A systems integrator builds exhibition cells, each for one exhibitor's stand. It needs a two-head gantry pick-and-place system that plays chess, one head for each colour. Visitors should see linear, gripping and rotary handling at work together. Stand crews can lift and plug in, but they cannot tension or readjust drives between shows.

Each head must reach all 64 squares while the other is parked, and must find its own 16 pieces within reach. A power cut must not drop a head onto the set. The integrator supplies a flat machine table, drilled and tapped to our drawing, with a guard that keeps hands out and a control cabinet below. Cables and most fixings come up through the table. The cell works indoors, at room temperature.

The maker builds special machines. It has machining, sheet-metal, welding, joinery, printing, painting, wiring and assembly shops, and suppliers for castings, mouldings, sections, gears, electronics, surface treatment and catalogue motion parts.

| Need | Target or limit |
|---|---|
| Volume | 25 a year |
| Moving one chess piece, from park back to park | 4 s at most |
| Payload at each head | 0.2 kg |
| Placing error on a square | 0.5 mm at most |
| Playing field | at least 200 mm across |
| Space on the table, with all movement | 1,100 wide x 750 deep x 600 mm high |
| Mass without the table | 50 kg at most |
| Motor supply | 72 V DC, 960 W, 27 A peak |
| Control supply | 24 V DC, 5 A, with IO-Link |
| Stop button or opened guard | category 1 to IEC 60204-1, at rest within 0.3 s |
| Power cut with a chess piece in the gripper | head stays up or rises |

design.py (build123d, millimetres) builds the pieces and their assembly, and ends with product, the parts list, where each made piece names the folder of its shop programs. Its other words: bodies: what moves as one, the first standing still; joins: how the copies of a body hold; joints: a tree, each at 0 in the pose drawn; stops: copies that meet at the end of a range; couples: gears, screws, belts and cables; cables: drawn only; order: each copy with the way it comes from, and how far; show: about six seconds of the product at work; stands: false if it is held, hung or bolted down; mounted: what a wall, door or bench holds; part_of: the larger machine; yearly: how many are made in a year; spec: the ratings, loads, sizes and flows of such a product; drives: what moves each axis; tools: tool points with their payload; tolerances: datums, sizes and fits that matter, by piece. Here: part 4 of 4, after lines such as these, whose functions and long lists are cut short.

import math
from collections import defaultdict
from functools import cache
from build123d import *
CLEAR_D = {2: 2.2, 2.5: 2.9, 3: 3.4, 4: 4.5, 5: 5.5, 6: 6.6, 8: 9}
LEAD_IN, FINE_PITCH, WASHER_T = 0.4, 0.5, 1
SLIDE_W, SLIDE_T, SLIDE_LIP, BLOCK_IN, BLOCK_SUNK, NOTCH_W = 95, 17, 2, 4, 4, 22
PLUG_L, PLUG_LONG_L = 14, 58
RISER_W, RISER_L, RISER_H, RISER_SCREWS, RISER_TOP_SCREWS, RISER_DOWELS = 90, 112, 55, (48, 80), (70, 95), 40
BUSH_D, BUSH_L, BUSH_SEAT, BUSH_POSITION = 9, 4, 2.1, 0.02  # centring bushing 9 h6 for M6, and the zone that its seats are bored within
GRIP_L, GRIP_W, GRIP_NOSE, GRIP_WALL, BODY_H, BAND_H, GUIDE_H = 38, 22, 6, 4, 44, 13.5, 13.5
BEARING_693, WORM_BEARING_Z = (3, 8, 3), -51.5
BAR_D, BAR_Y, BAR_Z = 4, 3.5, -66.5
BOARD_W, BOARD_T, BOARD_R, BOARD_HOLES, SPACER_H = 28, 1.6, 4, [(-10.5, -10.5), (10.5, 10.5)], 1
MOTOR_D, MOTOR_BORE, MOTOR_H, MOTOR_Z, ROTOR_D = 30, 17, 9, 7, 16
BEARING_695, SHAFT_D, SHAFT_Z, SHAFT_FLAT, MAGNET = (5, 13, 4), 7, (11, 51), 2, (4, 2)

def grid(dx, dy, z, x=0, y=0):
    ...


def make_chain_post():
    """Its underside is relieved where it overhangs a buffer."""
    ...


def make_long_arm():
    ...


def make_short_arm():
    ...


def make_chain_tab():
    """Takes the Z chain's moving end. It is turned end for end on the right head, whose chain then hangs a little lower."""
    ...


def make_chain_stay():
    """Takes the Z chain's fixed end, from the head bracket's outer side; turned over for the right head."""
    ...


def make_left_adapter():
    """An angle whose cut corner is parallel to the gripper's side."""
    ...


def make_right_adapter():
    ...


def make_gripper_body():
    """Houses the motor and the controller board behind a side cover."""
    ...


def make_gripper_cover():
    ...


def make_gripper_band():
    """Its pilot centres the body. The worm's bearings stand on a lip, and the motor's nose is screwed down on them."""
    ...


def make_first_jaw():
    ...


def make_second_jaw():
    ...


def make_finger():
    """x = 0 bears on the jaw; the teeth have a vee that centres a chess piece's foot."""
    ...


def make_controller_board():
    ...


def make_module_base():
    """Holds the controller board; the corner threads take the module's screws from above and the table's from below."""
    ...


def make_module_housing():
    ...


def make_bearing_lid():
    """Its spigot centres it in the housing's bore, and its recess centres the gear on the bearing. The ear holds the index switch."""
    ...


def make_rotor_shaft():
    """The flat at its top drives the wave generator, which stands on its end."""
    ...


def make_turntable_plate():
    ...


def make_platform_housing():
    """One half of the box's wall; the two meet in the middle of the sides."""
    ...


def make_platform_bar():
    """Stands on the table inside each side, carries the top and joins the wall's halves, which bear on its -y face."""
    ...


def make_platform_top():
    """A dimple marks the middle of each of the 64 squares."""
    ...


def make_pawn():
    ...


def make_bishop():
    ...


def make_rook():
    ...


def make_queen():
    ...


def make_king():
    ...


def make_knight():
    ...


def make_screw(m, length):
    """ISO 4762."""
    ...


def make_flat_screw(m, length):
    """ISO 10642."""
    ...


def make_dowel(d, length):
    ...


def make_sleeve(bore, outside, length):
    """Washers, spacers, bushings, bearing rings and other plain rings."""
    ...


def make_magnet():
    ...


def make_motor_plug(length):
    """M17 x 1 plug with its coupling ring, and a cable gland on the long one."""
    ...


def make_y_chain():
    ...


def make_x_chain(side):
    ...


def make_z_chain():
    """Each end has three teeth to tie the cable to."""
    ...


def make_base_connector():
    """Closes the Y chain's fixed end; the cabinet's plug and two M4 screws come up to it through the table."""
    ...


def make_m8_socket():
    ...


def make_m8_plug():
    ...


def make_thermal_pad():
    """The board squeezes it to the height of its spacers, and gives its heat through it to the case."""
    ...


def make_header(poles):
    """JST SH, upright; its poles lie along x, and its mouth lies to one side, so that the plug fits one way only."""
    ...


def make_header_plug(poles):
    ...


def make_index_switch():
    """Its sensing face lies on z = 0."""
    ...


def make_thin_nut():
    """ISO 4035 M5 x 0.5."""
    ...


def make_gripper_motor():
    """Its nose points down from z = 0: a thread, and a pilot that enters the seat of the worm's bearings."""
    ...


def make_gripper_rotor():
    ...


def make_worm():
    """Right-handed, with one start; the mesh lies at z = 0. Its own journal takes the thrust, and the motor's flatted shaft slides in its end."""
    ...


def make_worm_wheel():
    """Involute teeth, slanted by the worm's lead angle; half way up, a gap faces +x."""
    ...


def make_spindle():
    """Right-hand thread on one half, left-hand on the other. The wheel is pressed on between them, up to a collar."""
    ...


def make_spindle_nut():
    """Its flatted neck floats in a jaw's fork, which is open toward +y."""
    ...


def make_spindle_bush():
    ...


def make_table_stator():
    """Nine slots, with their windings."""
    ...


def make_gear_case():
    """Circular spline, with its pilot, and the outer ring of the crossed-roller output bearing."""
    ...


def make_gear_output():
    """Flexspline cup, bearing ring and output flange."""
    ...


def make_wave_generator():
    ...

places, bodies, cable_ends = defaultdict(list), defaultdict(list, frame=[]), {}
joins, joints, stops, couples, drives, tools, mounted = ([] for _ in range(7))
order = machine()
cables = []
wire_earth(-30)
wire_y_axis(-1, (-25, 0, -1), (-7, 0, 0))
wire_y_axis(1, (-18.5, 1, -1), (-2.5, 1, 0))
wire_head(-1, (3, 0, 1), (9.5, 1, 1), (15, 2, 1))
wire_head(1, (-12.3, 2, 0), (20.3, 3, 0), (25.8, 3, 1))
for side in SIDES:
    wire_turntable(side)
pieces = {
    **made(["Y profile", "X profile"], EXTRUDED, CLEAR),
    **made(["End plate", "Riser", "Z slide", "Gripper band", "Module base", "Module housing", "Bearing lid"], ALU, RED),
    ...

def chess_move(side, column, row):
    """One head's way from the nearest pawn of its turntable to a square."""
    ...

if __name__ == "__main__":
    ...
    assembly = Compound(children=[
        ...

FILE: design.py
        *[at * make_spindle() for at in places["Spindle"]],  # Spindle
        *[at * make_worm_wheel() for at in places["Worm wheel"]],  # Worm wheel
        *[at * make_first_jaw() for at in places["First jaw"]],  # First jaw
        *[at * make_spindle_nut() for at in places["Spindle nut"]],  # Spindle nut
        *[at * make_spindle_bush() for at in places["Spindle bush"]],  # Spindle bush
        *[at * make_second_jaw() for at in places["Second jaw"]],  # Second jaw
        *[at * make_dowel(BAR_D, GRIP_L) for at in places["Guide bar"]],  # Guide bar
        *[at * make_gripper_band() for at in places["Gripper band"]],  # Gripper band
        *[at * make_gripper_motor() for at in places["Gripper motor"]],  # Gripper motor
        *[at * make_gripper_rotor() for at in places["Gripper motor rotor"]],  # Gripper motor rotor
        *[at * make_worm() for at in places["Worm"]],  # Worm
        *[at * make_sleeve(BEARING_693[0], 4.6, BEARING_693[2]) for at in places["Worm bearing inner ring"]],  # Worm bearing inner ring
        *[at * make_sleeve(4.7, *BEARING_693[1:]) for at in places["Worm bearing outer ring"]],  # Worm bearing outer ring
        *[at * make_gripper_body() for at in places["Gripper body"]],  # Gripper body
        *[at * make_sleeve(CLEAR_D[2], 4, SPACER_H) for at in places["Board spacer"]],  # Board spacer
        *[at * make_thermal_pad() for at in places["Thermal pad"]],  # Thermal pad
        *[at * make_controller_board() for at in places["Controller board"]],  # Controller board
        *[at * make_header(3) for at in places["Supply header"]],  # Supply header
        *[at * make_header(8) for at in places["Motor header"]],  # Motor header
        *[at * make_header_plug(3) for at in places["Supply lead plug"]],  # Supply lead plug
        *[at * make_header_plug(8) for at in places["Motor lead plug"]],  # Motor lead plug
        *[at * make_m8_socket() for at in places["M8 socket"]],  # M8 socket
        *[at * make_gripper_cover() for at in places["Gripper cover"]],  # Gripper cover
        *[at * make_finger() for at in places["Finger"]],  # Finger
        *[at * make_left_adapter() for at in places["Left adapter"]],  # Left adapter
        *[at * make_m8_plug() for at in places["M8 plug"]],  # M8 plug
        *[at * make_chain_stay() for at in places["Chain stay"]],  # Chain stay
        *[at * make_chain_tab() for at in places["Chain tab"]],  # Chain tab
        *[at * make_z_chain() for at in places["Z chain"]],  # Z chain
        *[at * make_chain_post() for at in places["Chain post"]],  # Chain post
        *[at * make_long_arm() for at in places["Long arm"]],  # Long arm
        *[at * make_motor_plug(PLUG_LONG_L) for at in places["Long motor plug"]],  # Long motor plug
        *[at * make_right_adapter() for at in places["Right adapter"]],  # Right adapter
        *[at * make_short_arm() for at in places["Short arm"]],  # Short arm
        *[at * make_x_chain(-1) for at in places["Left X chain"]],  # Left X chain
        *[at * make_x_chain(1) for at in places["Right X chain"]],  # Right X chain
        *[at * make_base_connector() for at in places["Base connector"]],  # Base connector
        *[at * make_y_chain() for at in places["Y chain"]],  # Y chain
        *[at * make_platform_housing() for at in places["Platform housing"]],  # Platform housing
        *[at * make_platform_bar() for at in places["Platform bar"]],  # Platform bar
        *[at * make_platform_top() for at in places["Platform top"]],  # Platform top
        *[at * make_module_base() for at in places["Module base"]],  # Module base
        *[at * make_module_housing() for at in places["Module housing"]],  # Module housing
        *[at * make_table_stator() for at in places["Turntable motor stator"]],  # Turntable motor stator
        *[at * make_rotor_shaft() for at in places["Rotor shaft"]],  # Rotor shaft
        *[at * make_sleeve(SHAFT_D, ROTOR_D, MOTOR_H) for at in places["Turntable motor rotor"]],  # Turntable motor rotor
        *[at * make_sleeve(BEARING_695[0], 7.6, BEARING_695[2]) for at in places["Bearing inner ring"]],  # Bearing inner ring
        *[at * make_sleeve(7.7, *BEARING_695[1:]) for at in places["Bearing outer ring"]],  # Bearing outer ring
        *[at * make_magnet() for at in places["Encoder magnet"]],  # Encoder magnet
        *[at * make_bearing_lid() for at in places["Bearing lid"]],  # Bearing lid
        *[at * make_index_switch() for at in places["Index switch"]],  # Index switch

        *[at * make_thin_nut() for at in places["Index nut"]],  # Index nut
        *[at * make_wave_generator() for at in places["Wave generator"]],  # Wave generator
        *[at * make_gear_case() for at in places["Gear case"]],  # Gear case
        *[at * make_gear_output() for at in places["Gear output"]],  # Gear output
        *[at * make_turntable_plate() for at in places["Turntable plate"]],  # Turntable plate
        *[at * make_pawn() for at in places["Blue pawn"]],  # Blue pawn
        *[at * make_rook() for at in places["Blue rook"]],  # Blue rook
        *[at * make_queen() for at in places["Blue queen"]],  # Blue queen
        *[at * make_king() for at in places["Blue king"]],  # Blue king
        *[at * make_bishop() for at in places["Blue bishop"]],  # Blue bishop
        *[at * make_knight() for at in places["Blue knight"]],  # Blue knight
        *[at * make_pawn() for at in places["Red pawn"]],  # Red pawn
        *[at * make_rook() for at in places["Red rook"]],  # Red rook
        *[at * make_queen() for at in places["Red queen"]],  # Red queen
        *[at * make_king() for at in places["Red king"]],  # Red king
        *[at * make_bishop() for at in places["Red bishop"]],  # Red bishop
        *[at * make_knight() for at in places["Red knight"]],  # Red knight
        *[at * make_dowel(2, 6) for at in places["Dowel 2x6"]],  # Dowel 2x6
        *[at * make_dowel(3, 10) for at in places["Dowel 3x10"]],  # Dowel 3x10
        *[at * make_dowel(3, 16) for at in places["Dowel 3x16"]],  # Dowel 3x16
        *[at * make_dowel(6, 20) for at in places["Dowel 6x20"]],  # Dowel 6x20
        *[at * make_flat_screw(2, 6) for at in places["Flat screw M2x6"]],  # Flat screw M2x6
        *[at * make_flat_screw(3, 10) for at in places["Flat screw M3x10"]],  # Flat screw M3x10
        *[at * make_flat_screw(3, 12) for at in places["Flat screw M3x12"]],  # Flat screw M3x12
        *[at * make_flat_screw(5, 16) for at in places["Flat screw M5x16"]],  # Flat screw M5x16
        *[at * make_flat_screw(5, 20) for at in places["Flat screw M5x20"]],  # Flat screw M5x20
        *[at * make_screw(2, 5) for at in places["Screw M2x5"]],  # Screw M2x5
        *[at * make_screw(2, 6) for at in places["Screw M2x6"]],  # Screw M2x6
        *[at * make_screw(2, 30) for at in places["Screw M2x30"]],  # Screw M2x30
        *[at * make_screw(2.5, 8) for at in places["Screw M2.5x8"]],  # Screw M2.5x8
        *[at * make_screw(3, 4) for at in places["Screw M3x4"]],  # Screw M3x4
        *[at * make_screw(3, 6) for at in places["Screw M3x6"]],  # Screw M3x6
        *[at * make_screw(3, 8) for at in places["Screw M3x8"]],  # Screw M3x8
        *[at * make_screw(3, 10) for at in places["Screw M3x10"]],  # Screw M3x10
        *[at * make_screw(3, 16) for at in places["Screw M3x16"]],  # Screw M3x16
        *[at * make_screw(3, 20) for at in places["Screw M3x20"]],  # Screw M3x20
        *[at * make_screw(3, 25) for at in places["Screw M3x25"]],  # Screw M3x25
        *[at * make_screw(3, 45) for at in places["Screw M3x45"]],  # Screw M3x45
        *[at * make_screw(4, 10) for at in places["Screw M4x10"]],  # Screw M4x10
        *[at * make_screw(4, 14) for at in places["Screw M4x14"]],  # Screw M4x14
        *[at * make_screw(4, 16) for at in places["Screw M4x16"]],  # Screw M4x16
        *[at * make_screw(4, 18) for at in places["Screw M4x18"]],  # Screw M4x18
        *[at * make_screw(4, 20) for at in places["Screw M4x20"]],  # Screw M4x20
        *[at * make_screw(4, 25) for at in places["Screw M4x25"]],  # Screw M4x25
        *[at * make_screw(5, 10) for at in places["Screw M5x10"]],  # Screw M5x10
        *[at * make_screw(5, 12) for at in places["Screw M5x12"]],  # Screw M5x12
        *[at * make_screw(5, 20) for at in places["Screw M5x20"]],  # Screw M5x20
        *[at * make_screw(6, 50) for at in places["Screw M6x50"]],  # Screw M6x50
        *[at * make_screw(8, 16) for at in places["Screw M8x16"]],  # Screw M8x16
        *[at * make_sleeve(5.3, 10, WASHER_T) for at in places["Washer M5"]],  # Washer M5
    ])

product = {
    "name": "Two-head linear-motor gantry, chess demonstrator",
    "yearly": 25,
    "pieces": pieces, "bodies": bodies, "joins": joins, "joints": joints, "stops": stops, "couples": couples,
    "drives": drives, "tools": tools, "cables": cables, "order": order,
    "show": chess_move(-1, 6, 1) + chess_move(1, 3, 8),
    "stands": False, "part_of": "machine table with its guard and control cabinet",
    "mounted": mounted,  # the Y profiles are held by their clamp blocks; the screws into the table are left out
    "tolerances": {name: {"features": [{"at": list(at), "d": BUSH_D, "size": "H7", "position": BUSH_POSITION} for at in seats]}
                   for name, seats in (("Y slide", grid(*RISER_SCREWS[::-1], SLIDE_T - BUSH_SEAT / 2)), ("Riser", grid(*RISER_SCREWS, BUSH_SEAT / 2)))},
    "spec": {"grams": 45000, "volts": 72, "watts": 960},
}
